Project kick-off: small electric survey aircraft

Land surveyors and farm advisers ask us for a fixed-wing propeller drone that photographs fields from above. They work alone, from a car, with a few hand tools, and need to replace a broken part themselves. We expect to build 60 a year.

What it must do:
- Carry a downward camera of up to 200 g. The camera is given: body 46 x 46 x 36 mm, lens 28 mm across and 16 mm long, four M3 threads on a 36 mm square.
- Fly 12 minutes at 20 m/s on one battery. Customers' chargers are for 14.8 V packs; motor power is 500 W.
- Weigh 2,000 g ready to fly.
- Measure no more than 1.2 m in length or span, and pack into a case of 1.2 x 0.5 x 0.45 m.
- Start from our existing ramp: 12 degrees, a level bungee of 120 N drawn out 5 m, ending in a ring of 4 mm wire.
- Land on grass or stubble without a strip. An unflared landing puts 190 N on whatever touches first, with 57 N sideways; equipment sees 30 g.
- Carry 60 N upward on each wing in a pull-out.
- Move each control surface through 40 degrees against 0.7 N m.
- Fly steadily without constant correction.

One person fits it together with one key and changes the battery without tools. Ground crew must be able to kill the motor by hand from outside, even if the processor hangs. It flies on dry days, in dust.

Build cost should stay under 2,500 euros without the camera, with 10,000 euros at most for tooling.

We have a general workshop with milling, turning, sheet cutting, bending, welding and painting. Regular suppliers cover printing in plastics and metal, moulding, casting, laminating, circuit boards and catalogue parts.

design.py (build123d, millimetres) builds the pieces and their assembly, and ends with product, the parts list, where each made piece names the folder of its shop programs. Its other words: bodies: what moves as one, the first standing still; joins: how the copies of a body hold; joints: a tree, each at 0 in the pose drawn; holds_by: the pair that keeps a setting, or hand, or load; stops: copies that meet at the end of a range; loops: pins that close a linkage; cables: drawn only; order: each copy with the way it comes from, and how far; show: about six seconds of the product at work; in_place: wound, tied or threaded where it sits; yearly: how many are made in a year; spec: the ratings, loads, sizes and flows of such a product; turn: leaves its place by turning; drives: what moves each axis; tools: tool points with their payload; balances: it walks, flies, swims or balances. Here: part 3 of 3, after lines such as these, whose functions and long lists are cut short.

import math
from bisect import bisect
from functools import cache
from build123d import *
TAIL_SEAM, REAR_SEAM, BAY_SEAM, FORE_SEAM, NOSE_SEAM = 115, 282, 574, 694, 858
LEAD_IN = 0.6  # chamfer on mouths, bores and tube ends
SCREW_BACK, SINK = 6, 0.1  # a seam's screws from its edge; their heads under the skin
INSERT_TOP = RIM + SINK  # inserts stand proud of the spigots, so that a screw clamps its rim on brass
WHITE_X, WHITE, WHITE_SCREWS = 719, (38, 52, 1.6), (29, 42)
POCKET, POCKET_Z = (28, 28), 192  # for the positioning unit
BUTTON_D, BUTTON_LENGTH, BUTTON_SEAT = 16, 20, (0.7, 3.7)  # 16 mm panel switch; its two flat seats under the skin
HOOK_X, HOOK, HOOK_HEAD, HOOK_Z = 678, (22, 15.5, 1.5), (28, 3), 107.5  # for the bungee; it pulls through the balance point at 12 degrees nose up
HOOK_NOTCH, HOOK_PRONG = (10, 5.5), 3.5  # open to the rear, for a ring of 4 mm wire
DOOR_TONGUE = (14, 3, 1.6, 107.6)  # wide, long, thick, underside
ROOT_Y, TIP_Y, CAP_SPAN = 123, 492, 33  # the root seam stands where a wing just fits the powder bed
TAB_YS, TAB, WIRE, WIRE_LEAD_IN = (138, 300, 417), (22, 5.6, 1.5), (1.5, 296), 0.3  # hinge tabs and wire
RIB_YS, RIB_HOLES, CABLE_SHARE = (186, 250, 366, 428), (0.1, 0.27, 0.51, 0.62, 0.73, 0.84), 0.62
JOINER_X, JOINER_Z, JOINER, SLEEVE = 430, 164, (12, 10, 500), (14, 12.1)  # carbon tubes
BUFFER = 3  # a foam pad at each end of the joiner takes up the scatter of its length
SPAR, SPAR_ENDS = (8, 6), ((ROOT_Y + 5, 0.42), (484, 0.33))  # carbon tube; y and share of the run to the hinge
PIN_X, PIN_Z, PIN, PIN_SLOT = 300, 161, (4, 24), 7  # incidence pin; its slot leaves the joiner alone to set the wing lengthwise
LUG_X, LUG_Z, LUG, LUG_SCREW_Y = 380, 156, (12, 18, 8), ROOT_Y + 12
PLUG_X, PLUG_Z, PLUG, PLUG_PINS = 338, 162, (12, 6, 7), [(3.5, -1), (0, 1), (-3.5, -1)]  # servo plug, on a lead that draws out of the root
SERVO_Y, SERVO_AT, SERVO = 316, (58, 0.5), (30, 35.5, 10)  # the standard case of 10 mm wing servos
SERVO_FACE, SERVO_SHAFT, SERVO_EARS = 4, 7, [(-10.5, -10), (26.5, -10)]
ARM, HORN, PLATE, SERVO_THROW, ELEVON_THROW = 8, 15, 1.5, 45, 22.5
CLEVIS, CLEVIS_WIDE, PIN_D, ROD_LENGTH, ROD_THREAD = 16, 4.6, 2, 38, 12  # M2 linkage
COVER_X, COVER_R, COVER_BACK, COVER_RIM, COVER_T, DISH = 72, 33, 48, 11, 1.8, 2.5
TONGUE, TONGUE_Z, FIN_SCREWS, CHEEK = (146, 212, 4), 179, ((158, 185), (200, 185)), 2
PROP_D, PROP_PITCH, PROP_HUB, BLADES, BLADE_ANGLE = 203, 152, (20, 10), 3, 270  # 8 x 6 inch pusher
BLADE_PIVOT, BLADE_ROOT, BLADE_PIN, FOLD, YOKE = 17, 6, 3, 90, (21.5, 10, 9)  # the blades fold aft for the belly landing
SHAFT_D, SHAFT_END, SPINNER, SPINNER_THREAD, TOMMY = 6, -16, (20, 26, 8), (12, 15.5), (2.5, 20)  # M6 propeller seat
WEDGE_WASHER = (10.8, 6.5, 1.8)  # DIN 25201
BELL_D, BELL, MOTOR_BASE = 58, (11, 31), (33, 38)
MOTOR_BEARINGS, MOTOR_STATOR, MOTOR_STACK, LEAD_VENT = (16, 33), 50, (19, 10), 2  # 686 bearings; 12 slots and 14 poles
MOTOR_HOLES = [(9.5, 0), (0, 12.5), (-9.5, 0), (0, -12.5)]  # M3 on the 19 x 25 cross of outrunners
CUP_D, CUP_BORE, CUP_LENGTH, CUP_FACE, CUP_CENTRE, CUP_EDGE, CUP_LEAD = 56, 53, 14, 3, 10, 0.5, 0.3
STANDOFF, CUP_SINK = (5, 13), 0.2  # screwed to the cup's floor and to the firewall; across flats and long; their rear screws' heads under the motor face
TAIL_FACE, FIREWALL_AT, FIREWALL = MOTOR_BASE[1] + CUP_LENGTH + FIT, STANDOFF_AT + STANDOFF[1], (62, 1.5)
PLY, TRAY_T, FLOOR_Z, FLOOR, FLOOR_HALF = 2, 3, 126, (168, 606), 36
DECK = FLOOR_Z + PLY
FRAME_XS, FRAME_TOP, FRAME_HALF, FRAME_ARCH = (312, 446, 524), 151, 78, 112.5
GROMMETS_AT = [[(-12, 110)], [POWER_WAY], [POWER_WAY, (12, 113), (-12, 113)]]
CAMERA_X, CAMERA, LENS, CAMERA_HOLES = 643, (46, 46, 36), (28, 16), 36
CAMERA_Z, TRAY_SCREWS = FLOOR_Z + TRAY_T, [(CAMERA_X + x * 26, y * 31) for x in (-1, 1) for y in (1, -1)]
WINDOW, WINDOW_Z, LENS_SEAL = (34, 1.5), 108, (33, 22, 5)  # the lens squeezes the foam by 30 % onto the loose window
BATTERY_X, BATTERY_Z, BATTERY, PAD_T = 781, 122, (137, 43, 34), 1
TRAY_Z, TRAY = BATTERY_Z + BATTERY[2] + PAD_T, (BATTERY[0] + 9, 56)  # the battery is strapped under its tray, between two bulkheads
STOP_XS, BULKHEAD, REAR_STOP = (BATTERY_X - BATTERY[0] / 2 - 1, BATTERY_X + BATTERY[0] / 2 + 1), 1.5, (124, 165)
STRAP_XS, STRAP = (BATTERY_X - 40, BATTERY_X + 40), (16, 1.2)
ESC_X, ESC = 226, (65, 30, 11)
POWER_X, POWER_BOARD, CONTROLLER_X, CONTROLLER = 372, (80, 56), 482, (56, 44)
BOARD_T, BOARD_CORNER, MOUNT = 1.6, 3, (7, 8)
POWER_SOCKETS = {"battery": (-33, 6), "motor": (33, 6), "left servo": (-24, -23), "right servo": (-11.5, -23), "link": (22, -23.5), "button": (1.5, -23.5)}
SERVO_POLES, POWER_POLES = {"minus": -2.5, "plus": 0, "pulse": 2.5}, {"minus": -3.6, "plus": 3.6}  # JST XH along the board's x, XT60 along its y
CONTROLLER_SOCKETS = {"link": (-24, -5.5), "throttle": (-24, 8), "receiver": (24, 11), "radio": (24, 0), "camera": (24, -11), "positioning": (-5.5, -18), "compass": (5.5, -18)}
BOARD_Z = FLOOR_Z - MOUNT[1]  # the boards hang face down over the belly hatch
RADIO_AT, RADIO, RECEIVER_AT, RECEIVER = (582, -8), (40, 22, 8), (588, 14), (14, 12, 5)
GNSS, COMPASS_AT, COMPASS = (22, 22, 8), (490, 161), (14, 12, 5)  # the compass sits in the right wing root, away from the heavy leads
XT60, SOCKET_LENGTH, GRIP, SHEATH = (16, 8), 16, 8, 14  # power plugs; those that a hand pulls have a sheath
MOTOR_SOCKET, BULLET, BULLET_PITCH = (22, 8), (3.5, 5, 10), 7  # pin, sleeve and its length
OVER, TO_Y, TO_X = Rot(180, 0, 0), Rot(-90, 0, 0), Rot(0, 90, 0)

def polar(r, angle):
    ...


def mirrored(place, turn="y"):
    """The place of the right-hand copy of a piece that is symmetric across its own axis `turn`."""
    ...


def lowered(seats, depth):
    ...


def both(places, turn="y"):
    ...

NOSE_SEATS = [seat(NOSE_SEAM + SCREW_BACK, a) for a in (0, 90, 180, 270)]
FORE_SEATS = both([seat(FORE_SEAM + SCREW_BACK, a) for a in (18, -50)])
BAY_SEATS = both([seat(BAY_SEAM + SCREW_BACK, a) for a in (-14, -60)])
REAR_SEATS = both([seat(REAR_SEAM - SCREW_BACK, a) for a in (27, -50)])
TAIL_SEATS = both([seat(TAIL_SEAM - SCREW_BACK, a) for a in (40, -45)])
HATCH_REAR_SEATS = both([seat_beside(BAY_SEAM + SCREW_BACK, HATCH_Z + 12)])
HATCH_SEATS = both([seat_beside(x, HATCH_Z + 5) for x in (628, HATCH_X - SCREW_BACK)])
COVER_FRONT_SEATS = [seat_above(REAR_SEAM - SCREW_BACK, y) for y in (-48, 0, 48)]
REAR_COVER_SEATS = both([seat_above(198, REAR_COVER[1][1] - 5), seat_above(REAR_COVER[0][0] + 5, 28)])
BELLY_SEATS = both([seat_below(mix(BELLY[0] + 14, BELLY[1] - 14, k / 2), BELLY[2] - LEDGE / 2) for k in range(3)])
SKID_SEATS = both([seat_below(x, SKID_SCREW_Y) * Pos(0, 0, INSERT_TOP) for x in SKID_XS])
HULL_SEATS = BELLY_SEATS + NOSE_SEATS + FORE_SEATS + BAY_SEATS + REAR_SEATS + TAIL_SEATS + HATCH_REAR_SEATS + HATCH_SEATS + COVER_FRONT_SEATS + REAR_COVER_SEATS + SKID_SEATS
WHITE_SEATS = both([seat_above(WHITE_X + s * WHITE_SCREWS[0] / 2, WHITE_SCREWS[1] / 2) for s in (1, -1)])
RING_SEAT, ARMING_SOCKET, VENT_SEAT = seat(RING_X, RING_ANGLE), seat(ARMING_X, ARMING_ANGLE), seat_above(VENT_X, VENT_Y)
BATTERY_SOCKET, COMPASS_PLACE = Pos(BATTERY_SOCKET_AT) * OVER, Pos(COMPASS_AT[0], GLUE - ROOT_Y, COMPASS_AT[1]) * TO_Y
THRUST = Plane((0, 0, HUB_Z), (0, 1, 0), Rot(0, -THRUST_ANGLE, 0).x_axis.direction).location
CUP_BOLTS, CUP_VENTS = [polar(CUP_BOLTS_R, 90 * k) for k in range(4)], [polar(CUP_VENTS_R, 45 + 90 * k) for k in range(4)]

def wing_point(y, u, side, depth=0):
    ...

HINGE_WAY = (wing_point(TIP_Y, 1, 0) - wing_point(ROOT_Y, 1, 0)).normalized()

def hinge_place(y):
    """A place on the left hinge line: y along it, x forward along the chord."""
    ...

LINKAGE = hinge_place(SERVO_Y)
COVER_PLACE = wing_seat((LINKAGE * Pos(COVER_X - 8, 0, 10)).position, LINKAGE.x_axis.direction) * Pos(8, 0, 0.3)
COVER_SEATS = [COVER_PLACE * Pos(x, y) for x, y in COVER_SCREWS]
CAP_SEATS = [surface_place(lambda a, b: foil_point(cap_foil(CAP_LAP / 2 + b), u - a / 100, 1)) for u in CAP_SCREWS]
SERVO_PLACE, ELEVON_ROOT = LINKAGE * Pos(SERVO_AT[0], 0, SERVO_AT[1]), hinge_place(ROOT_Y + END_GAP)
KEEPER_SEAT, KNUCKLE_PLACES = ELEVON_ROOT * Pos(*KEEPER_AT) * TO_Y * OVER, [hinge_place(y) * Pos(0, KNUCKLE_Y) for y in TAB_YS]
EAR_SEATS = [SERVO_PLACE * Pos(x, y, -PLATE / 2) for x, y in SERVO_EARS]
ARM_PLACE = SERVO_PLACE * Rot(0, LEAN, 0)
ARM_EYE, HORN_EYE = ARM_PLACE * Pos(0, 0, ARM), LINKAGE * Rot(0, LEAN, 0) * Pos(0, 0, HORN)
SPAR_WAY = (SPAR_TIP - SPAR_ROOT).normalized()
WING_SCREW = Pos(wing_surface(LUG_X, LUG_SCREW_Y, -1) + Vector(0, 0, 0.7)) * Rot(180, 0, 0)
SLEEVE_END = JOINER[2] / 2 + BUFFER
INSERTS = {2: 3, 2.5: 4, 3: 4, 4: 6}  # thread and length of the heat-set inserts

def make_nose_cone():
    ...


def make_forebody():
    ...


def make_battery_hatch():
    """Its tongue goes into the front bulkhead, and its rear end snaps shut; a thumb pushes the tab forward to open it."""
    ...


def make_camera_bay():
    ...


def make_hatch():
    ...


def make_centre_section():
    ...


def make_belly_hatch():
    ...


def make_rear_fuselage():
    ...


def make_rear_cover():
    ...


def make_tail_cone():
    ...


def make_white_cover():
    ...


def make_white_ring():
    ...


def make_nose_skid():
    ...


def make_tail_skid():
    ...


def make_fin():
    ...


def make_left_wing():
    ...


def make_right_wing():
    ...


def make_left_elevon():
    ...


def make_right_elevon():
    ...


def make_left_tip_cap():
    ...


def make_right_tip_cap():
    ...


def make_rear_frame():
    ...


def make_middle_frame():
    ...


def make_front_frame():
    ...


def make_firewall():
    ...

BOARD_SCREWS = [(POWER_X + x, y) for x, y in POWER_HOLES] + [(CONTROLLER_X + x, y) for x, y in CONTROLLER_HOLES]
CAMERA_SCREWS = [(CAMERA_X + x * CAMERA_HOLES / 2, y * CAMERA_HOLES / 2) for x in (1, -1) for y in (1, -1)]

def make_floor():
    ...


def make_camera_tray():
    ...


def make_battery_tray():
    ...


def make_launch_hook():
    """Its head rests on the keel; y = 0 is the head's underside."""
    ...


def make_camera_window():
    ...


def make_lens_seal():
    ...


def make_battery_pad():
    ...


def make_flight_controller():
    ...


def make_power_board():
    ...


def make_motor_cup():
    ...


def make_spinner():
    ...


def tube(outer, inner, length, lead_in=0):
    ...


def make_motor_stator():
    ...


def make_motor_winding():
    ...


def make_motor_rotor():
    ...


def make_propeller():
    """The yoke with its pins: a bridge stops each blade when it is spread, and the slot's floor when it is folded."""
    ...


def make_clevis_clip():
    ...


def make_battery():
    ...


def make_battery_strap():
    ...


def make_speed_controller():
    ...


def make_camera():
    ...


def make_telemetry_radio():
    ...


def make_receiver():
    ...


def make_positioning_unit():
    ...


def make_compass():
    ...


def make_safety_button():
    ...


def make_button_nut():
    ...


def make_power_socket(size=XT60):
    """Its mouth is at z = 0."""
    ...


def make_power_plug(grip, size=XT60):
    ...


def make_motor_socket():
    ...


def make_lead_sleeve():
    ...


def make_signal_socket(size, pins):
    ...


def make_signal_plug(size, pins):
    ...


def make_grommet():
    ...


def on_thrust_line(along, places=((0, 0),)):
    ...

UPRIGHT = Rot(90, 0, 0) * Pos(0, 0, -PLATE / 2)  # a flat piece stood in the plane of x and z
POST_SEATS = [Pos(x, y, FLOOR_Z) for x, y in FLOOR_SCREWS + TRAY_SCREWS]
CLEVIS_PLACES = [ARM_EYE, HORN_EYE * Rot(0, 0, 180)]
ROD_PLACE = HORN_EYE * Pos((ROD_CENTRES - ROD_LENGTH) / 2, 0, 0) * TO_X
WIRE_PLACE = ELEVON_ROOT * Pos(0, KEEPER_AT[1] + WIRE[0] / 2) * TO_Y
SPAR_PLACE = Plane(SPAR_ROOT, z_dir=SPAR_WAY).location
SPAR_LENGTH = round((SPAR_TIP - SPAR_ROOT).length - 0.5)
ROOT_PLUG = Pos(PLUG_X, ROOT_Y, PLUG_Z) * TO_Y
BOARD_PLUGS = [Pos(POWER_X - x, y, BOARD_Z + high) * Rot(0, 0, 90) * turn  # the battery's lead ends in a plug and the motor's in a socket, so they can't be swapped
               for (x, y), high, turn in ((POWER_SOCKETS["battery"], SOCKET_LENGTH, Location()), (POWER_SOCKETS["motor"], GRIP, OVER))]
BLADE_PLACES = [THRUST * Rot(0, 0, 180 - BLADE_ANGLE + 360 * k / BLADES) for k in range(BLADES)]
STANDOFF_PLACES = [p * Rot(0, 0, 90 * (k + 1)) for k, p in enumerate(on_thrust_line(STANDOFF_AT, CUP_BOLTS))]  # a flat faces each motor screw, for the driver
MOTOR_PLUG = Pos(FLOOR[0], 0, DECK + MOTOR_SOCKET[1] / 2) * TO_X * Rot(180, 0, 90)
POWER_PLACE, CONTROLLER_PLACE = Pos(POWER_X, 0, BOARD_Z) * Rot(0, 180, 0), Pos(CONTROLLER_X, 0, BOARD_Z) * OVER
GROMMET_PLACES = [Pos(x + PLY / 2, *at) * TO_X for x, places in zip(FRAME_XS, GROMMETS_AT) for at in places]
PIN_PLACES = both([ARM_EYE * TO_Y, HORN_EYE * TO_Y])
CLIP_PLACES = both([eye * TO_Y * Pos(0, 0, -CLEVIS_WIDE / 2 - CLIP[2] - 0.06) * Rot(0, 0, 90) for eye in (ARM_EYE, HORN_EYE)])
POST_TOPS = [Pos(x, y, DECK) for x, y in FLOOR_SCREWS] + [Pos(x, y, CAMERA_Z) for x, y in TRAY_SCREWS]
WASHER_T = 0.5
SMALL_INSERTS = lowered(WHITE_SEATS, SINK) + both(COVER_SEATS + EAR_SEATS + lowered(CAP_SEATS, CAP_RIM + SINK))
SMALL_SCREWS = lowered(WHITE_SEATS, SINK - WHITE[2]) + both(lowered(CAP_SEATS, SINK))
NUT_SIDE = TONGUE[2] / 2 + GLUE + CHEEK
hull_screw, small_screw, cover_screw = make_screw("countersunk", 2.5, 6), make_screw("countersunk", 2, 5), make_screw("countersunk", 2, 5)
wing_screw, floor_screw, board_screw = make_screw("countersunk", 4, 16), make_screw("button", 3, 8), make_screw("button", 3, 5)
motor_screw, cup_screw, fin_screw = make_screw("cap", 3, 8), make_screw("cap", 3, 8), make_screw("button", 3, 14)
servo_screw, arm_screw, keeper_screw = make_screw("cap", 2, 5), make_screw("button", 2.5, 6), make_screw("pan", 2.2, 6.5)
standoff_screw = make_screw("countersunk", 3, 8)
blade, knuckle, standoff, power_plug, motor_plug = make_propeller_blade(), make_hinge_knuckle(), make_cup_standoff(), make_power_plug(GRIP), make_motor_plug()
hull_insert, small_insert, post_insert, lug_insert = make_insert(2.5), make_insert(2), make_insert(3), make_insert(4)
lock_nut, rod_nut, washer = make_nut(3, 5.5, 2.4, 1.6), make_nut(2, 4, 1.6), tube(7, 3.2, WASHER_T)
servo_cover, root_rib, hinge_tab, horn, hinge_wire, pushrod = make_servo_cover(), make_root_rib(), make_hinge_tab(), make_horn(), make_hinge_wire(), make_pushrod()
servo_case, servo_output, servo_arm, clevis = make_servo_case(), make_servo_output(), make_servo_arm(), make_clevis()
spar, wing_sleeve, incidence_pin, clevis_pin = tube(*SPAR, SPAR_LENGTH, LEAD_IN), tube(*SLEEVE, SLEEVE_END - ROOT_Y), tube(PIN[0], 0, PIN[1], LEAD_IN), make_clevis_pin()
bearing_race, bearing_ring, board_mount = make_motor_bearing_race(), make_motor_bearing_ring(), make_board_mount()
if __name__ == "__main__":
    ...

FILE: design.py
    wing_socket, wing_plug, power_socket = make_signal_socket(PLUG, PLUG_PINS), make_signal_plug(PLUG, PLUG_PINS), make_power_socket()
    grommet, strap, clevis_clip, buffer, lock_washer = make_grommet(), make_battery_strap(), make_clevis_clip(), tube(JOINER[0], 0, BUFFER), tube(5.5, 3.2, WASHER_T)
    assembly = Compound(children=[
        Location() * make_centre_section(),  # Centre section-1
        Location() * make_rear_fuselage(),  # Rear fuselage-1
        Location() * make_tail_cone(),  # Tail cone-1
        Location() * make_camera_bay(),  # Camera bay-1
        Location() * make_forebody(),  # Forebody-1
        Location() * make_nose_cone(),  # Nose cone-1
        Location() * make_hatch(),  # Hatch-1
        Location() * make_rear_cover(),  # Rear cover-1
        Location() * make_white_cover(),  # White cover-1
        Location() * make_white_ring(),  # White ring-1
        Location() * make_belly_hatch(),  # Belly hatch-1
        Location() * make_battery_hatch(),  # Battery hatch-1
        Pos(HOOK_X, 0, HOOK_Z) * UPRIGHT * make_launch_hook(),  # Launch hook-1
        Location() * make_nose_skid(),  # Nose skid-1
        Location() * make_tail_skid(),  # Tail skid-1
        Location() * make_fin(),  # Fin-1
        Location() * make_left_wing(),  # Left wing-1
        Location() * make_right_wing(),  # Right wing-1
        Location() * make_left_elevon(),  # Left elevon-1
        Location() * make_right_elevon(),  # Right elevon-1
        Location() * make_left_tip_cap(),  # Left tip cap-1
        Location() * make_right_tip_cap(),  # Right tip cap-1
        *[p * servo_cover for p in both([COVER_PLACE])],  # Servo cover
        Plane.YZ.offset(FRAME_XS[0]).location * make_rear_frame(),  # Rear frame-1
        Plane.YZ.offset(FRAME_XS[1]).location * make_middle_frame(),  # Middle frame-1
        Plane.YZ.offset(FRAME_XS[2]).location * make_front_frame(),  # Front frame-1
        *[p * grommet for p in GROMMET_PLACES],  # Grommet
        Pos(0, 0, FLOOR_Z) * make_floor(),  # Floor-1
        Pos(0, 0, FLOOR_Z) * make_camera_tray(),  # Camera tray-1
        Pos(0, 0, TRAY_Z) * make_battery_tray(),  # Battery tray-1
        THRUST * Pos(0, 0, FIREWALL_AT) * make_firewall(),  # Firewall-1
        THRUST * Pos(0, 0, MOTOR_BASE[1]) * make_motor_cup(),  # Motor cup-1
        *[p * standoff for p in STANDOFF_PLACES],  # Cup standoff
        THRUST * Pos(*CUP_VENTS[LEAD_VENT], FIREWALL_AT + FIREWALL[1]) * make_lead_sleeve(),  # Lead sleeve-1
        THRUST * make_motor_stator(),  # Motor stator-1
        THRUST * make_motor_winding(),  # Motor winding-1
        THRUST * make_motor_rotor(),  # Motor rotor-1
        *[THRUST * Pos(0, 0, z) * bearing_race for z in MOTOR_BEARINGS],  # Motor bearing outer ring
        *[THRUST * Pos(0, 0, z) * bearing_ring for z in MOTOR_BEARINGS],  # Motor bearing inner ring
        THRUST * make_propeller(),  # Propeller-1
        *[p * blade for p in BLADE_PLACES],  # Propeller blade
        THRUST * Pos(0, 0, -PROP_HUB[1] / 2 - WEDGE_WASHER[2]) * tube(*WEDGE_WASHER),  # Propeller washer-1
        THRUST * Pos(0, 0, -PROP_HUB[1] / 2 - WEDGE_WASHER[2]) * OVER * make_spinner(),  # Spinner-1
        Pos(JOINER_X, -ROOT_Y, JOINER_Z) * TO_Y * tube(*SLEEVE, 2 * ROOT_Y),  # Centre sleeve-1
        Pos(JOINER_X, -JOINER[2] / 2, JOINER_Z) * TO_Y * tube(*JOINER, LEAD_IN),  # Joiner-1
        *[p * wing_sleeve for p in both([Pos(JOINER_X, ROOT_Y, JOINER_Z) * TO_Y])],  # Wing sleeve
        *[p * buffer for p in both([Pos(JOINER_X, JOINER[2] / 2, JOINER_Z) * TO_Y])],  # Joiner buffer
        *[p * spar for p in both([SPAR_PLACE])],  # Spar
        *[Plane.XZ.offset(y).location * root_rib for y in (-ROOT_Y - PLY, ROOT_Y)],  # Root rib
        *[p * incidence_pin for p in both([Pos(PIN_X, ROOT_Y - PIN[1] / 2, PIN_Z) * TO_Y])],  # Incidence pin
        *[p * UPRIGHT * hinge_tab for p in both([hinge_place(y) for y in TAB_YS])],  # Hinge tab
        *[p * hinge_wire for p in both([WIRE_PLACE])],  # Hinge wire
        *[p * UPRIGHT * knuckle for p in both(KNUCKLE_PLACES)],  # Hinge knuckle
        *[p * keeper_screw for p in both([KEEPER_SEAT])],  # Keeper screw
        *[p * UPRIGHT * horn for p in both([LINKAGE])],  # Horn
        *[p * servo_case for p in both([SERVO_PLACE], "z")],  # Servo case
        *[p * servo_output for p in both([ARM_PLACE], "x")],  # Servo output
        *[p * servo_arm for p in both([ARM_PLACE], "x")],  # Servo arm
        *[p * clevis for p in both(CLEVIS_PLACES)],  # Clevis
        *[p * clevis_pin for p in PIN_PLACES],  # Clevis pin
        *[p * clevis_clip for p in CLIP_PLACES],  # Clevis clip
        *[p * pushrod for p in both([ROD_PLACE])],  # Pushrod
        *[p * Pos(-CLEVIS - 1.6, 0, 0) * TO_X * Rot(0, 0, 90) * rod_nut for p in both(CLEVIS_PLACES)],  # Rod nut
        *[p * wing_socket for p in both([ROOT_PLUG])],  # Wing socket
        *[p * wing_plug for p in both([ROOT_PLUG])],  # Wing plug
        POWER_PLACE * make_power_board(),  # Power board-1
        CONTROLLER_PLACE * make_flight_controller(),  # Flight controller-1
        *[Pos(x, y, FLOOR_Z) * board_mount for x, y in BOARD_SCREWS],  # Board mount
        Pos(ESC_X, 0, DECK) * make_speed_controller(),  # Speed controller-1
        Pos(*RADIO_AT, DECK) * make_telemetry_radio(),  # Telemetry radio-1
        Pos(*RECEIVER_AT, DECK) * make_receiver(),  # Receiver-1
        Pos(WHITE_X, 0, POCKET_Z) * make_positioning_unit(),  # Positioning unit-1
        COMPASS_PLACE * make_compass(),  # Compass-1
        RING_SEAT * Pos(0, 0, -BUTTON_SEAT[0]) * make_safety_button(),  # Safety button-1
        RING_SEAT * Pos(0, 0, -BUTTON_SEAT[1]) * OVER * make_button_nut(),  # Button nut-1
        *[p * power_socket for p in (BATTERY_SOCKET, ARMING_SOCKET, *BOARD_PLUGS)],  # Power socket
        *[p * power_plug for p in BOARD_PLUGS],  # Power plug
        BATTERY_SOCKET * make_power_plug(SHEATH),  # Battery plug-1
        ARMING_SOCKET * make_power_plug(SHEATH),  # Arming plug-1
        MOTOR_PLUG * make_motor_socket(),  # Motor socket-1
        *[MOTOR_PLUG * Pos(k * BULLET_PITCH, 0) * motor_plug for k in (-1, 0, 1)],  # Motor plug
        Pos(CAMERA_X, 0, CAMERA_Z) * make_camera(),  # Camera-1
        Pos(CAMERA_X, 0, WINDOW_Z) * make_camera_window(),  # Camera window-1
        Pos(CAMERA_X, 0, WINDOW_Z + WINDOW[1]) * make_lens_seal(),  # Lens seal-1
        Pos(BATTERY_X, 0, TRAY_Z - PAD_T) * make_battery_pad(),  # Battery pad-1
        Pos(BATTERY_X, 0, BATTERY_Z) * make_battery(),  # Battery-1
        *[Pos(x, 0, BATTERY_Z) * strap for x in STRAP_XS],  # Battery strap
        *[p * hull_insert for p in lowered(HULL_SEATS, INSERT_TOP)],  # Hull insert
        *[p * hull_screw for p in lowered(HULL_SEATS, SINK)],  # Hull screw
        *[p * small_insert for p in SMALL_INSERTS],  # Small insert
        *[p * small_screw for p in SMALL_SCREWS],  # Cap screw
        *[p * cover_screw for p in both(lowered(COVER_SEATS, SINK - COVER_T))],  # Cover screw
        *[p * servo_screw for p in both(lowered(EAR_SEATS, -PLATE))],  # Servo screw
        *[p * arm_screw for p in both([ARM_PLACE * Pos(0, PLATE / 2, 0) * TO_Y])],  # Arm screw
        *[p * lug_insert for p in both([Pos(LUG_X, LUG_SCREW_Y, LUG_Z) * OVER])],  # Lug insert
        *[p * wing_screw for p in both([WING_SCREW])],  # Wing screw
        *[p * post_insert for p in POST_SEATS],  # Post insert
        *[p * floor_screw for p in lowered(POST_TOPS, -WASHER_T) + [Pos(x, y, FLOOR_Z) * OVER for x, y in CAMERA_SCREWS]],  # Floor screw
        *[Pos(x, y, BOARD_Z - BOARD_T) * OVER * board_screw for x, y in BOARD_SCREWS],  # Board screw
        *[p * lock_washer for p in on_thrust_line(MOTOR_BASE[1] + CUP_FACE, MOTOR_HOLES) + on_thrust_line(FIREWALL_AT + FIREWALL[1], CUP_BOLTS)],  # Lock washer
        *[p * motor_screw for p in on_thrust_line(MOTOR_BASE[1] + CUP_FACE + WASHER_T, MOTOR_HOLES)],  # Motor screw
        *[p * cup_screw for p in on_thrust_line(FIREWALL_AT + FIREWALL[1] + WASHER_T, CUP_BOLTS)],  # Cup screw
        *[p * OVER * standoff_screw for p in on_thrust_line(MOTOR_BASE[1] + CUP_SINK, CUP_BOLTS)],  # Standoff screw
        *[Pos(x, NUT_SIDE, z) * TO_Y * fin_screw for x, z in FIN_SCREWS],  # Fin screw
        *[p * washer for p in POST_TOPS],  # Washer
        *[p * lock_nut for p in [Pos(x, y, DECK) for x, y in BOARD_SCREWS] + [Pos(x, -NUT_SIDE, z) * TO_Y * OVER for x, z in FIN_SCREWS]],  # Lock nut
    ])


# ================================================================ the product
def copies(name, first, last=None):
    return [f"{name}-{k}" for k in range(first, (last or first) + 1)]


def xyz(v):
    return [round(c, 4) for c in Vector(v)]


def way(place, axis="z", sign=1):
    return xyz(getattr(Plane(place), axis + "_dir") * sign)


def put(names, direction, travel):
    return {"put": [names] if isinstance(names, str) else names, "from": xyz(direction), "travel": travel}


def put_by(name, *moves):
    return {"put": [name], "path": [xyz(m) for m in moves]}


def group(name, first, *steps):
    return {"group": name, "steps": [{"put": [first] if isinstance(first, str) else first}, *steps]}


def driven(name, seats, chosen=None, first=1, travel=10):
    """A step for each screw or insert of the chosen seats, along its own axis."""
    return [put(f"{name}-{first + k}", way(s), travel) for k, s in enumerate(seats) if chosen is None or any(s is c for c in chosen)]


def hull_inserts(seats):
    return driven("Hull insert", HULL_SEATS, seats)


def hull_screws(seats):
    return driven("Hull screw", HULL_SEATS, seats)


def lead(d, colour, start, *points):
    """A cable on the airframe: its first and last point come with their direction, the others follow their neighbours."""
    given = [p if isinstance(p, list) else [p, None] for p in (start, *points)]
    spots = [Vector(p) for p, _ in given]
    ways = [Vector(w) if w is not None else (spots[k + 1] - spots[k]).normalized() + (spots[k] - spots[k - 1]).normalized() for k, (_, w) in enumerate(given)]
    return {"d": d, "finish": colour + " silicone", "through": [["airframe", xyz(p), xyz(w.normalized())] for p, w in zip(spots, ways)]}


FORWARD, AFT, UPWARD, DOWNWARD, LEFT, RIGHT = (1, 0, 0), (-1, 0, 0), (0, 0, 1), (0, 0, -1), (0, 1, 0), (0, -1, 0)
AHEAD, BEHIND = way(THRUST), way(THRUST, sign=-1)
SIDES = {"Left": 0, "Right": 1}
HOSTS = {"Forebody-1": NOSE_SEATS, "Camera bay-1": FORE_SEATS + HATCH_SEATS, "Rear fuselage-1": TAIL_SEATS + REAR_COVER_SEATS + SKID_SEATS,
         "Centre section-1": BAY_SEATS + REAR_SEATS + HATCH_REAR_SEATS + COVER_FRONT_SEATS + BELLY_SEATS}
WING_SEATS = COVER_SEATS + EAR_SEATS + CAP_SEATS


def on_side(place, k):
    return mirrored(place) if k else place


def flipped(v, k):
    return Vector(v[0], -v[1], v[2]) if k else Vector(*v)


def wing_inserts(k):
    return len(WHITE_SEATS) + 1 + k * len(WING_SEATS)


def wing_steps(side, k):
    n, out = k + 1, flipped(LEFT, k)
    along, forward, up, lid = (flipped(v, k) for v in (way(LINKAGE, "y"), way(LINKAGE, "x"), way(LINKAGE), way(COVER_PLACE)))
    rod_way, seats = flipped(way(ARM_EYE, "x"), k), lambda places: [on_side(p, k) for p in places]
    hinges = lambda name, sign: [put(f"{name}-{3 * k + j + 1}", flipped(way(hinge_place(y), "x", sign), k), 25) for j, y in enumerate(TAB_YS)]
    return [  # tabs and knuckles are glued on a straight wire, and the sleeves on a joiner, so that their bores lie in line
        group(f"{side} elevon", f"{side} elevon-1", put(f"Horn-{n}", up, 10), *hinges("Hinge knuckle", 1)),
        group(f"{side} servo", [f"Servo case-{n}", f"Servo output-{n}"], put(f"Servo arm-{n}", along, 6), put(f"Arm screw-{n}", along, 8)),
        group(f"{side} pushrod", f"Pushrod-{n}", put(f"Rod nut-{2 * n - 1}", rod_way, 12), put(f"Rod nut-{2 * n}", -rod_way, 12),
              put(f"Clevis-{2 * n - 1}", rod_way, 10), put(f"Clevis-{2 * n}", -rod_way, 10)),
        group(f"{side} wing", f"{side} wing-1",
              *driven("Small insert", seats(WING_SEATS), first=wing_inserts(k), travel=20),
              put(f"Spar-{n}", -flipped(xyz(SPAR_WAY), k), SPAR_LENGTH + 10), put(f"Root rib-{n}", -out, 8), put(f"Wing sleeve-{n}", -out, 135), put(f"Joiner buffer-{n}", -out, 135),
              put(f"Incidence pin-{n}", -out, 15), *hinges("Hinge tab", -1),
              put_by(f"@{side} elevon", forward * -12, up * 30), put(f"Hinge wire-{n}", -along, WIRE[1] + 10), put(f"Keeper screw-{n}", -along, 12),
              put_by(f"@{side} servo", along * 18.5, lid * 30), put(copies("Servo screw", 2 * n - 1, 2 * n), up, 20),
              put(f"@{side} pushrod", lid, 25), put_by(f"Clevis pin-{2 * n - 1}", along * 7, lid * 20), put(f"Clevis pin-{2 * n}", along, 8),
              put(copies("Clevis clip", 2 * n - 1, 2 * n), flipped(way(ARM_EYE), k), 10),
              put(f"Servo cover-{n}", lid, 20), put(copies("Cover screw", 7 * n - 6, 7 * n), lid, 8),
              put(f"{side} tip cap-1", out, 12), *driven("Cap screw", seats(CAP_SEATS), first=len(WHITE_SEATS) + 1 + k * len(CAP_SEATS))),
        put(f"Wing plug-{n}", out, 10), put(f"@{side} wing", out, 135), put(f"Wing screw-{n}", DOWNWARD, 20)]


def wing_joins(side, k):
    n, wing = k + 1, f"{side} wing-1"
    return [*[[c, wing, "glue"] for c in (f"Spar-{n}", f"Wing sleeve-{n}", f"Joiner buffer-{n}", f"Root rib-{n}", f"Incidence pin-{n}", *copies("Hinge tab", 3 * n - 2, 3 * n))],
            *[[c, wing, "press"] for c in copies("Small insert", wing_inserts(k), wing_inserts(k + 1) - 1)],
            [f"Wing plug-{n}", f"Wing socket-{n}", "press"], [f"Wing socket-{n}", "Centre section-1", "glue"], [f"Lug insert-{n}", "Centre section-1", "press"],
            *[[c, f"{side} elevon-1", "glue"] for c in (f"Horn-{n}", *copies("Hinge knuckle", 3 * n - 2, 3 * n))]]


def wing_joints(side, k):
    axis, name = xyz(flipped(xyz(HINGE_WAY), k) * (-1 if k else 1)), side.lower()
    at = lambda place: xyz(on_side(place, k).position)
    return [{"name": f"{name} servo", "type": "hinge", "on": "airframe", "moves": f"{name} servo arm", "at": at(SERVO_PLACE), "axis": axis, "range": [-SERVO_THROW, SERVO_THROW]},
            {"name": f"{name} rod", "type": "hinge", "on": f"{name} servo arm", "moves": f"{name} pushrod", "at": at(ARM_EYE), "axis": axis},
            {"name": f"{name} elevon", "type": "hinge", "on": "airframe", "moves": f"{name} elevon", "at": at(LINKAGE), "axis": axis, "range": [-ELEVON_THROW, ELEVON_THROW]}]


def at_place(place, x, y, z, axis="z", sign=1):
    return [xyz((place * Pos(x, y, z)).position), way(place, axis, sign)]


def pole(name, which, sign):
    """Where a heavy lead leaves the plug that stands on the power board's back."""
    x, y = POWER_SOCKETS[name]
    return [(POWER_X - x, y + POWER_POLES[which], BOARD_Z + SOCKET_LENGTH + GRIP), (0, 0, sign)]


def board_socket(name, sign=1, x=0):
    return at_place(POWER_PLACE, POWER_SOCKETS[name][0] + x, POWER_SOCKETS[name][1], BOARD_T, sign=sign)


def socket(name):
    return at_place(CONTROLLER_PLACE, *CONTROLLER_SOCKETS[name], BOARD_T)


def through_frame(k, hole, direction, y=0, z=0):
    return [(FRAME_XS[k] + PLY / 2, GROMMETS_AT[k][hole][0] + y, GROMMETS_AT[k][hole][1] + z), direction]


SERVO_WAYS = {"Left": [(395, -12, 101), (394, 22, 106), (372, 44, 120), (364, 62, 143)], "Right": [(381, -33, 109), (369, -56, 130), (346, -78, 156)]}
SERVO_SLACK = [(147, 0.76), (160, 0.87), (172, 0.74)]  # y and share of the chord: a loop of 100 mm, to plug the wing in before it goes home


def servo_leads(side, k, core):
    """Minus, plus or pulse: from its pole on the power board to the socket, and from the plug through two ribs to the servo."""
    turn, colour, step = lambda v: tuple(flipped(xyz(v), k)), ("brown", "red", "orange")[core], core - 1
    beside, (pin_x, pin_z) = 1.4 * step, PLUG_PINS[core]
    inboard = [(u - 1.5 * beside, v, w) for u, v, w in SERVO_WAYS[side]]
    end = at_place(SERVO_PLACE, 8, -SERVO_FACE - SERVO[1], beside, "y")
    slack = [turn(wing_point(y, u, 0) + Vector(0, 0, beside)) for y, u in SERVO_SLACK]
    holes = [[turn(wing_point(rib, CABLE_SHARE, 0) + Vector(0, 0, beside)), turn(LEFT)] for rib in RIB_YS[:2]]
    at_root = lambda out: [turn((PLUG_X + pin_x, ROOT_Y + out * PLUG[2], PLUG_Z - pin_z)), turn(LEFT)]
    return [lead(1.3, colour, board_socket(f"{side.lower()} servo", x=list(SERVO_POLES.values())[core]), *inboard, at_root(-1)),
            lead(1.3, colour, at_root(1), *slack, *holes, [turn(end[0]), turn(end[1])])]


def battery_lead(colour, which, z, *bends):
    """From the battery's rear corner to its plug."""
    return lead(4, colour, [(STOP_XS[0] + 6, BATTERY[1] / 2, BATTERY_Z + z), (0.8, 0.6, 0)], *bends, at_place(BATTERY_SOCKET, POWER_POLES[which], 0, SHEATH, sign=-1))


def to_power_board(which, *loop):
    """Along the left wall, with a loop that lets the board come out through the belly to be unplugged."""
    y = 0.6 * POWER_POLES[which]
    return [through_frame(2, 0, AFT, y), through_frame(1, 0, AFT, y), *loop, pole("battery", which, -1)]


def phase_leads(k):
    colour, y, (u, v) = ("black", "red", "blue")[k], BULLET_PITCH * (k - 1), [a + b for a, b in zip(CUP_VENTS[LEAD_VENT], polar(2.35, 210 - 120 * k))]
    at = lambda x: [(x, y, MOTOR_PLUG.position.Z), AFT]
    return [lead(4, colour, at(ESC_X - ESC[0] / 2), at(FLOOR[0] + SOCKET_LENGTH)),
            lead(4, colour, at(FLOOR[0] - BULLET[2]), at_place(THRUST, u, v, FIREWALL_AT + 14, sign=-1), at_place(THRUST, u, v, MOTOR_BASE[1], sign=-1))]


def grommets(k):
    first = sum(map(len, GROMMETS_AT[:k]))
    return copies("Grommet", first + 1, first + len(GROMMETS_AT[k]))


def sintered(folder, finish="#3b3e44 paint"):
    return {"folder": folder, "material": "PA12", "finish": finish}


def plywood(folder):
    return {"folder": folder, "material": "plywood", "finish": "plywood"}


def unit(name, finish, material, grams, *threads):
    return {"bought": name, "finish": finish, "material": material, "grams": grams, **({"threads": list(threads)} if threads else {})}


def thread(male, d, pitch, start, end):
    return {"male": male, "d": d, "pitch": pitch, "from": list(start), "to": list(end)}


def carbon_tube(outer, inner, length):
    return unit(f"carbon fibre tube {outer} x {inner} x {length:.0f}", "black plastic", "carbon fibre", round(0.00155 * math.pi / 4 * (outer ** 2 - inner ** 2) * length, 1))


MOTOR = "brushless outrunner motor 5010, 1000 rpm/V, 14.8 V 500 W, N42SH magnets, 0.2 mm laminations"
WING_SERVO = "coreless wing servo 10 x 30 x 35.5, steel gears 300:1, magnetic encoder, 6 V 1.1 N m"
PROPELLER = "three-blade folding pusher propeller 8 x 6 inch, 6 mm bore"
BLADE_NAMES = [f"blade {k + 1}" for k in range(BLADES)]
ESC_FRONT, ESC_Z = ESC_X + ESC[0] / 2, DECK + ESC[2] / 2

product = {
    "name": "Fixed-wing pusher drone",
    "yearly": 60,
    "balances": True,  # it flies
    "pieces": {
        **{name: sintered(name.lower().replace(" ", "_")) for name in (
            "Centre section", "Rear fuselage", "Tail cone", "Camera bay", "Forebody", "Nose cone", "Hatch", "Rear cover", "Belly hatch", "Battery hatch", "Fin",
            "Nose skid", "Tail skid", "Left wing", "Right wing", "Left elevon", "Right elevon", "Servo cover")},
        **{name: sintered(name.lower().replace(" ", "_"), "white paint") for name in ("White cover", "White ring", "Left tip cap", "Right tip cap")},
        **{name: plywood(name.lower().replace(" ", "_")) for name in ("Rear frame", "Middle frame", "Front frame", "Floor", "Camera tray", "Battery tray", "Root rib")},
        "Firewall": {"folder": "firewall", "material": "aluminium 6061-T6", "finish": "aluminium"},
        "Launch hook": {"folder": "launch_hook", "material": "stainless steel 304", "finish": "stainless steel"},
        "Lens seal": {"folder": "lens_seal", "material": "foam", "finish": "black foam"},
        "Hinge knuckle": {"folder": "hinge_knuckle", "material": "phenolic laminate", "finish": "black plastic"},
        "Hinge tab": {"folder": "hinge_tab", "material": "phenolic laminate", "finish": "black plastic"},
        "Horn": {"folder": "horn", "material": "phenolic laminate", "finish": "#3b3e44 plastic"},
        "Camera window": {"folder": "camera_window", "material": "acrylic", "finish": "clear"},
        "Battery pad": {"folder": "battery_pad", "material": "rubber EPDM", "finish": "black rubber"},
        "Motor cup": {"folder": "motor_cup", "material": "aluminium 6061-T6", "finish": "dark grey anodised aluminium"},
        "Cup standoff": unit(f"hexagon standoff M3 x {STANDOFF[1]}, {STANDOFF[0]} across flats, tapped through", "aluminium", "aluminium", 0.55, thread(False, 3, 0.5, (0, 0, 0), (0, 0, STANDOFF[1]))),
        "Standoff screw": {"bought": "ISO10642 M3x8", "finish": "stainless steel"},  # with thread-locker; the motor's flange covers its head
        "Spinner": {"folder": "spinner", "material": "aluminium 6061-T6", "finish": "aluminium", "threads": [thread(False, SHAFT_D, 1, (0, 0, 0), (0, 0, SPINNER_THREAD[0]))]},
        "Hinge wire": {"folder": "hinge_wire", "material": "stainless steel 304", "finish": "stainless steel"},
        "Pushrod": {"folder": "pushrod", "material": "stainless steel 304", "finish": "stainless steel", "threads": [thread(True, PIN_D, 0.4, (0, 0, z), (0, 0, z + ROD_THREAD)) for z in (0, ROD_LENGTH - ROD_THREAD)]},
        "Flight controller": {"folder": "flight_controller", "material": "FR4", "finish": "green plastic"},
        "Power board": {"folder": "power_board", "material": "FR4", "finish": "green plastic"},
        "Motor stator": unit(MOTOR, "black paint", "electrical steel", 42, *[thread(False, 3, 0.5, (x, y, MOTOR_BASE[1]), (x, y, MOTOR_BASE[0])) for x, y in MOTOR_HOLES]),
        "Motor winding": unit(MOTOR, "copper", "copper", 24),
        "Motor rotor": unit(MOTOR, "blackened steel", "steel", 44, thread(True, SHAFT_D, 1, (0, 0, SHAFT_END), (0, 0, -2))),
        "Motor bearing outer ring": unit(MOTOR, "steel", "steel", 1.8),
        "Motor bearing inner ring": unit(MOTOR, "steel", "steel", 0.9),
        "Propeller": unit(PROPELLER, "black paint", "aluminium", 13.8),
        "Propeller blade": unit(PROPELLER, "black plastic", "PA6-GF30", 3.4),
        "Propeller washer": unit("wedge-locking washer DIN 25201 M6", "steel", "steel", 0.8),
        "Lock washer": unit("serrated safety washer M3", "blackened steel", "steel", 0.06),
        "Servo case": unit(WING_SERVO, "#b3202a paint", "aluminium", 25.2),
        "Servo output": unit(WING_SERVO, "steel", "steel", 0.8, thread(False, 2.5, 0.45, (0, -0.5, 0), (0, -7, 0))),
        "Servo arm": unit("servo arm 8 mm, 25-tooth spline", "aluminium", "aluminium", 0.4),
        "Clevis": unit("steel clevis M2", "blackened steel", "steel", 0.9, thread(False, PIN_D, 0.4, (-CLEVIS, 0, 0), (-8, 0, 0))),
        "Clevis pin": unit("clevis pin 2 x 6 with head and groove", "stainless steel", "stainless steel", 0.2),
        "Joiner": carbon_tube(*JOINER),

        "Joiner buffer": unit("self-adhesive foam pad 12 x 3", "black foam", "foam", 0.05),
        "Centre sleeve": carbon_tube(*SLEEVE, 2 * ROOT_Y),
        "Wing sleeve": carbon_tube(*SLEEVE, SLEEVE_END - ROOT_Y),
        "Spar": carbon_tube(*SPAR, SPAR_LENGTH),
        "Battery": unit("lithium polymer battery 4S 14.8 V 4000 mAh 30C with protection and thermistor", "#27457a plastic", "plastic", 420),
        "Battery strap": unit("hook-and-loop strap 16 x 200", "black fabric", "fabric", 2.5),
        "Speed controller": unit("brushless speed controller 14.8 V 50 A with brake and heat sink", "#b3202a paint", "aluminium", 42),
        "Camera": unit("survey camera 20 MP with 12 mm lens and Wi-Fi, 5 V 2.5 W", "black paint", "aluminium", 140,
                       *[thread(False, 3, 0.5, (x - CAMERA_X, y, 0), (x - CAMERA_X, y, 7)) for x, y in CAMERA_SCREWS]),
        "Telemetry radio": unit("telemetry radio 868 MHz with aerial, 5 V 0.5 W", "black plastic", "plastic", 14),
        "Receiver": unit("control receiver 2.4 GHz with aerial, 5 V 0.3 W", "black plastic", "plastic", 2),
        "Positioning unit": unit("satellite positioning receiver, 5 V 0.2 W", "#c9a97c plastic", "ceramic", 8),
        "Compass": unit("three-axis compass module, 5 V 0.05 W", "black plastic", "plastic", 1.2),
        "Safety button": unit("sealed latching push button 16 mm, changeover, 24 V 0.5 A", "#2c2a28 paint", "aluminium", 5, thread(True, BUTTON_D, 1, (0, 0, 0), (0, 0, -12))),
        "Button nut": unit("panel nut M16 x 1", "aluminium", "aluminium", 0.8, thread(False, BUTTON_D, 1, (0, 0, 0), (0, 0, 2.5))),
        "Power socket": unit("XT60 socket 60 A", "yellow plastic", "PA6", 3.5),
        "Power plug": unit("XT60 plug 60 A", "yellow plastic", "PA6", 3.5),
        "Battery plug": unit("XT60 plug 60 A with sheath", "yellow plastic", "PA6", 4),
        "Arming plug": unit("XT60 arming plug 60 A with sheath, its pins bridged", "red plastic", "PA6", 4.5),
        "Motor socket": unit("three-pole socket for 3.5 mm bullet plugs, 60 A", "yellow plastic", "PA6", 3.5),
        "Motor plug": unit("sleeved bullet plug 3.5 mm, 60 A", "black plastic", "brass", 0.8),
        "Lead sleeve": unit("rubber cable sleeve 10 x 12 with collar", "black rubber", "rubber", 0.9),
        "Wing socket": unit("three-pole keyed servo socket 5 A", "green plastic", "PA6", 0.8),
        "Wing plug": unit("three-pole keyed servo plug 5 A", "green plastic", "PA6", 0.8),
        "Grommet": unit("slit rubber grommet 9 x 12 for a 2 mm wall", "black rubber", "rubber", 0.4),
        "Board mount": unit("damping stand-off 7 x 8 with M3 stud and M3 bush", "blue rubber", "silicone", 1,
                            thread(True, 3, 0.5, (0, 0, 0), (0, 0, 6)), thread(False, 3, 0.5, (0, 0, -MOUNT[1]), (0, 0, 4 - MOUNT[1]))),
        "Hull screw": {"bought": "ISO10642 M2.5x6", "finish": "blackened steel"},
        "Cap screw": {"bought": "ISO10642 M2x5", "finish": "blackened steel"},
        **{name: {"bought": size, "finish": "stainless steel"} for name, size in {
            "Cover screw": "ISO10642 M2x5", "Wing screw": "ISO10642 M4x16", "Floor screw": "ISO7380 M3x8", "Board screw": "ISO7380 M3x5", "Fin screw": "ISO7380 M3x14",
            "Arm screw": "ISO7380 M2.5x6", "Servo screw": "ISO4762 M2x5", "Motor screw": "ISO4762 M3x8", "Cup screw": "ISO4762 M3x8", "Keeper screw": "TAPPING 2.2x6.5", "Lock nut": "ISO10511 M3",
            "Rod nut": "ISO4032 M2", "Washer": "ISO7089 M3", "Incidence pin": "ISO2338 4x24", "Clevis clip": "DIN6799 1.5"}.items()},
        **{name: {"bought": f"INSERT M{d}x{INSERTS[d]}"} for name, d in (("Small insert", 2), ("Hull insert", 2.5), ("Post insert", 3), ("Lug insert", 4))},
    },
    "bodies": {
        "airframe": ["Centre section-1"],
        "propeller": ["Motor rotor-1", *copies("Motor bearing inner ring", 1, 2), "Propeller-1", "Propeller washer-1", "Spinner-1"],
        **{name: [f"Propeller blade-{k + 1}"] for k, name in enumerate(BLADE_NAMES)},
        **{f"{side.lower()} servo arm": [f"Servo output-{k + 1}", f"Servo arm-{k + 1}", f"Arm screw-{k + 1}"] for side, k in SIDES.items()},
        **{f"{side.lower()} pushrod": [f"Pushrod-{k + 1}", *[c for name in ("Clevis", "Clevis pin", "Clevis clip", "Rod nut") for c in copies(name, 2 * k + 1, 2 * k + 2)]] for side, k in SIDES.items()},
        **{f"{side.lower()} elevon": [f"{side} elevon-1", f"Horn-{k + 1}", f"Hinge wire-{k + 1}", f"Keeper screw-{k + 1}", *copies("Hinge knuckle", 3 * k + 1, 3 * k + 3)] for side, k in SIDES.items()},
    },
    "joins": [
        *[[step["put"][0], host, "press"] for host, seats in HOSTS.items() for step in hull_inserts(seats)],
        *[[c, "Forebody-1", "press"] for c in copies("Small insert", 1, len(WHITE_SEATS))],
        *[[c, "Rear fuselage-1" if k < 2 else "Camera bay-1", "press"] for k, c in enumerate(copies("Post insert", 1, len(POST_SEATS)))],
        *[[c, "Centre section-1", "glue"] for c in ("Rear frame-1", "Middle frame-1", "Front frame-1", "Centre sleeve-1", "Compass-1")],
        *[[c, "Forebody-1", "glue"] for c in ("White ring-1", "Battery tray-1", "Power socket-1")], ["Battery hatch-1", "Forebody-1", "snap"],
        *[[c, "Camera bay-1", "glue"] for c in ("Launch hook-1", "Power socket-2")],
        ["Battery pad-1", "Battery tray-1", "glue"], ["Power socket-3", "Power board-1", "solder"], ["Power plug-2", "Power board-1", "solder"],
        ["Firewall-1", "Tail cone-1", "glue"], ["Lead sleeve-1", "Firewall-1", "press"],
        *[[c, "Floor-1", "glue"] for c in ("Rear frame-1", "Middle frame-1", "Front frame-1", "Motor socket-1")], ["Nose skid-1", "Nose cone-1", "glue"],
        # These four sit on foam tape and peel off
        *[[c, "Floor-1", "glue"] for c in ("Speed controller-1", "Telemetry radio-1", "Receiver-1")], ["Positioning unit-1", "Forebody-1", "glue"],
        # The plugs hold by their sprung contacts and pull out by hand
        *[[c, f"Power socket-{k + 1}", "press"] for k, c in enumerate(("Battery plug-1", "Arming plug-1", *copies("Power plug", 1, 2)))],
        *[[c, "Motor socket-1", "press"] for c in copies("Motor plug", 1, 3)],
        # The straps close by hook and loop
        *[[c, held, "tie"] for c in copies("Battery strap", 1, 2) for held in ("Battery-1", "Battery tray-1")],
        # Screws without a lock nut or lock washer take a thread-locker, which is not listed
        *[join for side, k in SIDES.items() for join in wing_joins(side, k)],
    ],
    "joints": [{"name": "propeller", "type": "hinge", "on": "airframe", "moves": "propeller", "at": xyz((THRUST * Pos(0, 0, BELL[1])).position), "axis": BEHIND},
               *[{"name": name, "type": "hinge", "on": "propeller", "moves": name, "at": xyz((p * Pos(BLADE_PIVOT, 0, 0)).position), "axis": way(p, "y"), "range": [0, FOLD],
                  "holds_by": "load"} for name, p in zip(BLADE_NAMES, BLADE_PLACES)],  # their spin spreads the blades, and the airstream folds them
               *[joint for side, k in SIDES.items() for joint in wing_joints(side, k)]],
    "stops": [{"joint": name, "at": at, "between": [f"Propeller blade-{k + 1}", "Propeller-1"]} for k, name in enumerate(BLADE_NAMES) for at in (0, FOLD)],
    "loops": [{"between": [f"{side.lower()} pushrod", f"{side.lower()} elevon"], "at": xyz(on_side(HORN_EYE, k).position), "axis": wing_joints(side, k)[0]["axis"]} for side, k in SIDES.items()],
    "drives": [{"joint": "propeller", "by": ["Motor stator-1", "Motor rotor-1"], "rated": 0.33, "peak": 0.47, "speed": 75000},
               *[{"joint": f"{side.lower()} servo", "by": [f"Servo case-{k + 1}", f"Servo output-{k + 1}"], "rated": 0.4, "peak": 1.1, "speed": 545} for side, k in SIDES.items()]],
    # Rails: 14.8 V, 35 A (50 A peak) from the battery by its XT60 plug and the arming plug to the power board; through its shunts, two plug-in fuses of 30 A in parallel
    #   and the stop's two transistors to the speed controller; 12 AWG, laid as a close pair.
    #   Both regulators hang on a 4 A fuse ahead of the motor's, so that a short in the motor leaves the controls live.
    #   6 V, 5 A from the power board to the two servos (2 A each at stall); three cores of 22 AWG, through the plugs in the wing roots.
    #   5 V, 0.9 A from the power board, by two poles of the link, to the flight controller, which makes its own 3.3 V. It feeds the camera (0.75 A), the receiver (0.2 A),
    #   and radio, positioning unit and compass (0.35 A) through three resettable fuses. The processor has a second feed from the 6 V rail, so a short in these leaves it live.
    # Motor: speed controller, commanded by the throttle lead; three phase leads of 12 AWG with bullet plugs. It brakes electrically and has no encoder or fan.
    # Servos: driver and encoder are inside; their pulses come from the flight controller by the link and the servo leads.
    # On and off: the arming plug lies in the battery's plus lead, so it starts the closed aircraft with all its sensors, and isolates the battery.
    # Stop: the safety button's lead goes to the power board. At stop it opens the motor's transistors and shuts the 6 V regulator, whatever the processor does;
    #   a broken lead cuts the motor and leaves the servos live for the glide.
    "cables": [
        battery_lead("red", "plus", 10, (732, 33, 125), (758, 35, 118)), battery_lead("black", "minus", 16, (724, 26, 136), (744, 30, 120), (757, 33, 123)),
        lead(4, "red", at_place(BATTERY_SOCKET, POWER_POLES["plus"], 0, -SOCKET_LENGTH, sign=-1), (755, 27, 184), (712, 38, 175), (667, 33, 160),
             at_place(ARMING_SOCKET, POWER_POLES["plus"], 0, -SOCKET_LENGTH)),
        lead(4, "red", at_place(ARMING_SOCKET, POWER_POLES["minus"], 0, -SOCKET_LENGTH, sign=-1), (628, 41, 157), (603, 45, 153),
             *to_power_board("plus", (406, 54, 139), (382, 48, 160), (390, 20, 178))),
        lead(4, "black", at_place(BATTERY_SOCKET, POWER_POLES["minus"], 0, -SOCKET_LENGTH, sign=-1), (737, 20, 186), (710, 20, 174), (667, 35, 151), (628, 35, 149), (612, 43, 141),
             *to_power_board("minus", (408, 50, 143), (385, 37, 159), (390, 10, 167))),
        lead(4, "red", pole("motor", "plus", 1), (322, 9, 172), (291, 8, 156), [(ESC_FRONT, 8, ESC_Z), AFT]),
        lead(4, "black", pole("motor", "minus", 1), (323, 3, 172), (292, 2, 157), [(ESC_FRONT, 0, ESC_Z), AFT]),
        *[cable for k in range(3) for cable in phase_leads(k)],
        *[cable for side, k in SIDES.items() for core in range(3) for cable in servo_leads(side, k, core)],
        lead(3.4, "grey", socket("link"), (450, 2, 103), (410, -5, 107), (363, -17, 100), board_socket("link", -1)),
        lead(2, "white", socket("throttle"), (448, -7, 105), (404, -9, 97), (340, -10, 99), through_frame(0, 0, AFT), (288, -11, 122), [(ESC_FRONT, -9, ESC_Z), AFT]),
        lead(1.8, "white", socket("receiver"), (511, -13, 109), through_frame(2, 2, (1, 0, 0.4), -1.8, 0.5), (539, -9, 128), (554, 5, 130), [(RECEIVER_AT[0] - RECEIVER[0] / 2, RECEIVER_AT[1], DECK + RECEIVER[2] / 2), FORWARD]),
        lead(2, "grey", socket("radio"), (511, -3, 108), through_frame(2, 2, (1, -0.2, 0.4), 1.8, 0.5), (548, -11, 130), [(RADIO_AT[0] - RADIO[0] / 2, RADIO_AT[1], DECK + RADIO[2] / 2), FORWARD]),
        lead(1.8, "grey", socket("camera"), (511, 12, 109), through_frame(2, 1, (1, 0, 0.2), 0, -2.2), (544, -4, 112), (577, -39, 127), (597, -30, 141), [(CAMERA_X - CAMERA[0] / 2, -14, 151), FORWARD]),
        lead(2, "grey", socket("positioning"), (492, 10, 103), through_frame(2, 1, FORWARD, -2, 1), (562, -12, 116), (594, -44, 126), (652, -42, 160), (697, -16, 178),
             [(WHITE_X - 8, -8, POCKET_Z), UPWARD]),
        lead(2, "grey", socket("compass"), (492, 8, 105), (492, -24, 111), (491, -46, 124), (490, -72, 152), at_place(COMPASS_PLACE, 0, 0, COMPASS[2], sign=-1)),
        lead(1.8, "white", board_socket("button"), (382, -22, 103), (446, -20, 106), (502, -11, 105), through_frame(2, 2, FORWARD, 0, -2.8), (560, -26, 116), (594, -49, 128), (660, -46, 146),
             [(STOP_XS[0], -43, sum(REAR_STOP) / 2), FORWARD], (728, -33, 149), at_place(RING_SEAT, 0, 0, -BUTTON_SEAT[0] - BUTTON_LENGTH)),
    ],
    "order": [
        {"put": ["Centre section-1"]},
        *hull_inserts(HOSTS["Centre section-1"]), put(copies("Lug insert", 1, 2), DOWNWARD, 10),
        *[step for k, name in reversed(list(enumerate(("Rear frame", "Middle frame", "Front frame")))) for step in (
            group(name, f"{name}-1", put(grommets(k), AFT, 8)), put_by(f"@{name}", (-0.6, 0, 0), (0, 0, 21), (REAR_SEAM - 20 - FRAME_XS[k], 0, 0)))],
        put("Wing socket-1", LEFT, 10), put(["Wing socket-2", "Compass-1"], RIGHT, 10),
        group("floor", "Floor-1", put(copies("Board mount", 1, 8), DOWNWARD, 8), put(copies("Lock nut", 1, 8), UPWARD, 8),
              put(["Speed controller-1", "Telemetry radio-1", "Receiver-1", "Motor socket-1"], UPWARD, 10)),
        put_by("@floor", (0, 0, 9), (-350, 0, 0)), put("Centre sleeve-1", LEFT, 2 * ROOT_Y + 25),
        group("rear fuselage", "Rear fuselage-1", *hull_inserts(HOSTS["Rear fuselage-1"]), put(copies("Post insert", 1, 2), UPWARD, 8)),
        put("@rear fuselage", BEHIND, 125), *hull_screws(REAR_SEATS),
        group("camera bay", "Camera bay-1", *hull_inserts(HOSTS["Camera bay-1"]), put(copies("Post insert", 3, 8), UPWARD, 8), put_by("Launch hook-1", (0, 0, 28), (45, 0, 0))),
        put("@camera bay", FORWARD, 40), *hull_screws(BAY_SEATS), put(copies("Washer", 1, 4), UPWARD, 8), put(copies("Floor screw", 1, 4), UPWARD, 12),
        group("cup", "Motor cup-1", *[step for k in range(1, 5) for step in (put(f"Cup standoff-{k}", AHEAD, 15), put(f"Standoff screw-{k}", BEHIND, 12))]),
        group("motor", ["Motor stator-1", "Motor winding-1", "Motor rotor-1", *copies("Motor bearing outer ring", 1, 2), *copies("Motor bearing inner ring", 1, 2)],
              put("@cup", AHEAD, 10), put(copies("Lock washer", 1, 4), AHEAD, 12), put(copies("Motor screw", 1, 4), AHEAD, 20)),
        group("tail", "Tail cone-1", put("Firewall-1", AHEAD, 70), put("@motor", BEHIND, 20), put("Lead sleeve-1", AHEAD, 25),
              put(copies("Lock washer", 5, 8), AHEAD, 10), put(copies("Cup screw", 1, 4), AHEAD, 25)),
        put("@tail", BEHIND, 20), *hull_screws(TAIL_SEATS), {"put": copies("Motor plug", 1, 3), "path": [[-9, 0, 0], [0, 0, 90]]},
        put("Tail skid-1", DOWNWARD, 20), *hull_screws(SKID_SEATS),
        group("nose", "Nose cone-1", put("Nose skid-1", DOWNWARD, 10)),
        group("forebody", "Forebody-1", *hull_inserts(HOSTS["Forebody-1"]), *driven("Small insert", WHITE_SEATS), put("White ring-1", way(RING_SEAT), 15),
              put("Safety button-1", way(RING_SEAT), 25), put_by("Button nut-1", Vector(way(RING_SEAT)) * -22, (0, 30, 0), (0, 0, -70)),
              put_by("Power socket-1", (0, 0, 10), (0, -30, 0), (0, 0, -80)), put("Battery tray-1", AFT, TRAY[0] + 20), put("Battery pad-1", DOWNWARD, 60),
              put("Positioning unit-1", UPWARD, 20), put("White cover-1", UPWARD, 10), *driven("Cap screw", WHITE_SEATS), put("@nose", FORWARD, 20), *hull_screws(NOSE_SEATS)),
        put("@forebody", FORWARD, 20), *hull_screws(FORE_SEATS),
        put_by("Power socket-2", Vector(way(ARMING_SOCKET)) * -20, (0, 0, 90)),  # the harness is made up outside, and its sockets go in from within
        put("Camera window-1", UPWARD, 120), put("Lens seal-1", UPWARD, 120),
        group("camera", "Camera tray-1", put("Camera-1", UPWARD, 25), put(copies("Floor screw", 9, 12), DOWNWARD, 12)),
        put("@camera", UPWARD, 120), put(copies("Washer", 5, 8), UPWARD, 8), put(copies("Floor screw", 5, 8), UPWARD, 12),
        put("Hatch-1", UPWARD, 65), *hull_screws(HATCH_REAR_SEATS + HATCH_SEATS),
        group("power board", "Power board-1", put(["Power socket-3", "Power plug-2"], UPWARD, 10), put(["Power plug-1", "Power socket-4"], UPWARD, 10)),
        put("@power board", DOWNWARD, 60), put("Flight controller-1", DOWNWARD, 35), put(copies("Board screw", 1, 8), DOWNWARD, 30), put("Belly hatch-1", DOWNWARD, 20), *hull_screws(BELLY_SEATS),
        group("fin", "Rear cover-1", put("Fin-1", UPWARD, 35), put(copies("Fin screw", 1, 2), LEFT, 16), put(copies("Lock nut", 9, 10), RIGHT, 10)),
        put("@fin", UPWARD, 60), *hull_screws(COVER_FRONT_SEATS + REAR_COVER_SEATS),
        put("Joiner-1", LEFT, 390), *[step for side, k in SIDES.items() for step in wing_steps(side, k)],
        put(["Propeller-1", *copies("Propeller blade", 1, BLADES)], BEHIND, 25), put("Propeller washer-1", BEHIND, 15), put("Spinner-1", BEHIND, 15),
        put("Battery-1", DOWNWARD, 60), {"put": copies("Battery strap", 1, 2), "in_place": "threaded"}, put("Battery plug-1", DOWNWARD, 50),
        {**put_by("Battery hatch-1", (-4, 0, -0.5), (0, 0, -30)), "turn": {"at": [STOP_XS[1] + BULKHEAD, 0, DOOR_TONGUE[3] - 2], "axis": list(RIGHT), "angle": 8}},
        put("Arming plug-1", way(ARMING_SOCKET), 20),
    ],
    "show": [
        {"move": {"propeller": 720}, "seconds": 1, "steady": True},
        *[{"move": {"propeller": 720 + 1080 * (k + 1), "left servo": left * SERVO_THROW, "right servo": right * SERVO_THROW}, "seconds": 1, "steady": True}
          for k, (left, right) in enumerate(((1, 1), (-1, -1), (1, -1), (-1, 1), (0, 0)))],
        {"move": dict.fromkeys(BLADE_NAMES, FOLD), "seconds": 0.8},
    ],
    "tools": [{"on": "Camera tray-1", "at": [CAMERA_X, 0, CAMERA_Z], "payload_kg": 0.2}],  # the camera as drawn is 0.14 kg of this
    "spec": {"grams": 2000,
             "volts": 14.8, "watts": 500,
             "work": [{"drive": f"{side} servo", "by": "motor", "out": f"{side} elevon", "travel": 40, "newtons": 700, "rated": 1100} for side in ("left", "right")],
             "loads": [*[{"on": f"{side} wing-1", "newtons": 60, "way": list(UPWARD), "at": xyz(flipped(xyz(wing_point(280, 0.3, -1)), k))} for side, k in SIDES.items()],
                       {"on": "Launch hook-1", "newtons": 120, "way": list(FORWARD), "at": [HOOK_X - HOOK[0] / 2 + HOOK_NOTCH[0], 0, HOOK_Z - HOOK[1] + HOOK_PRONG + HOOK_NOTCH[1] / 2]}]},  # the bungee
}
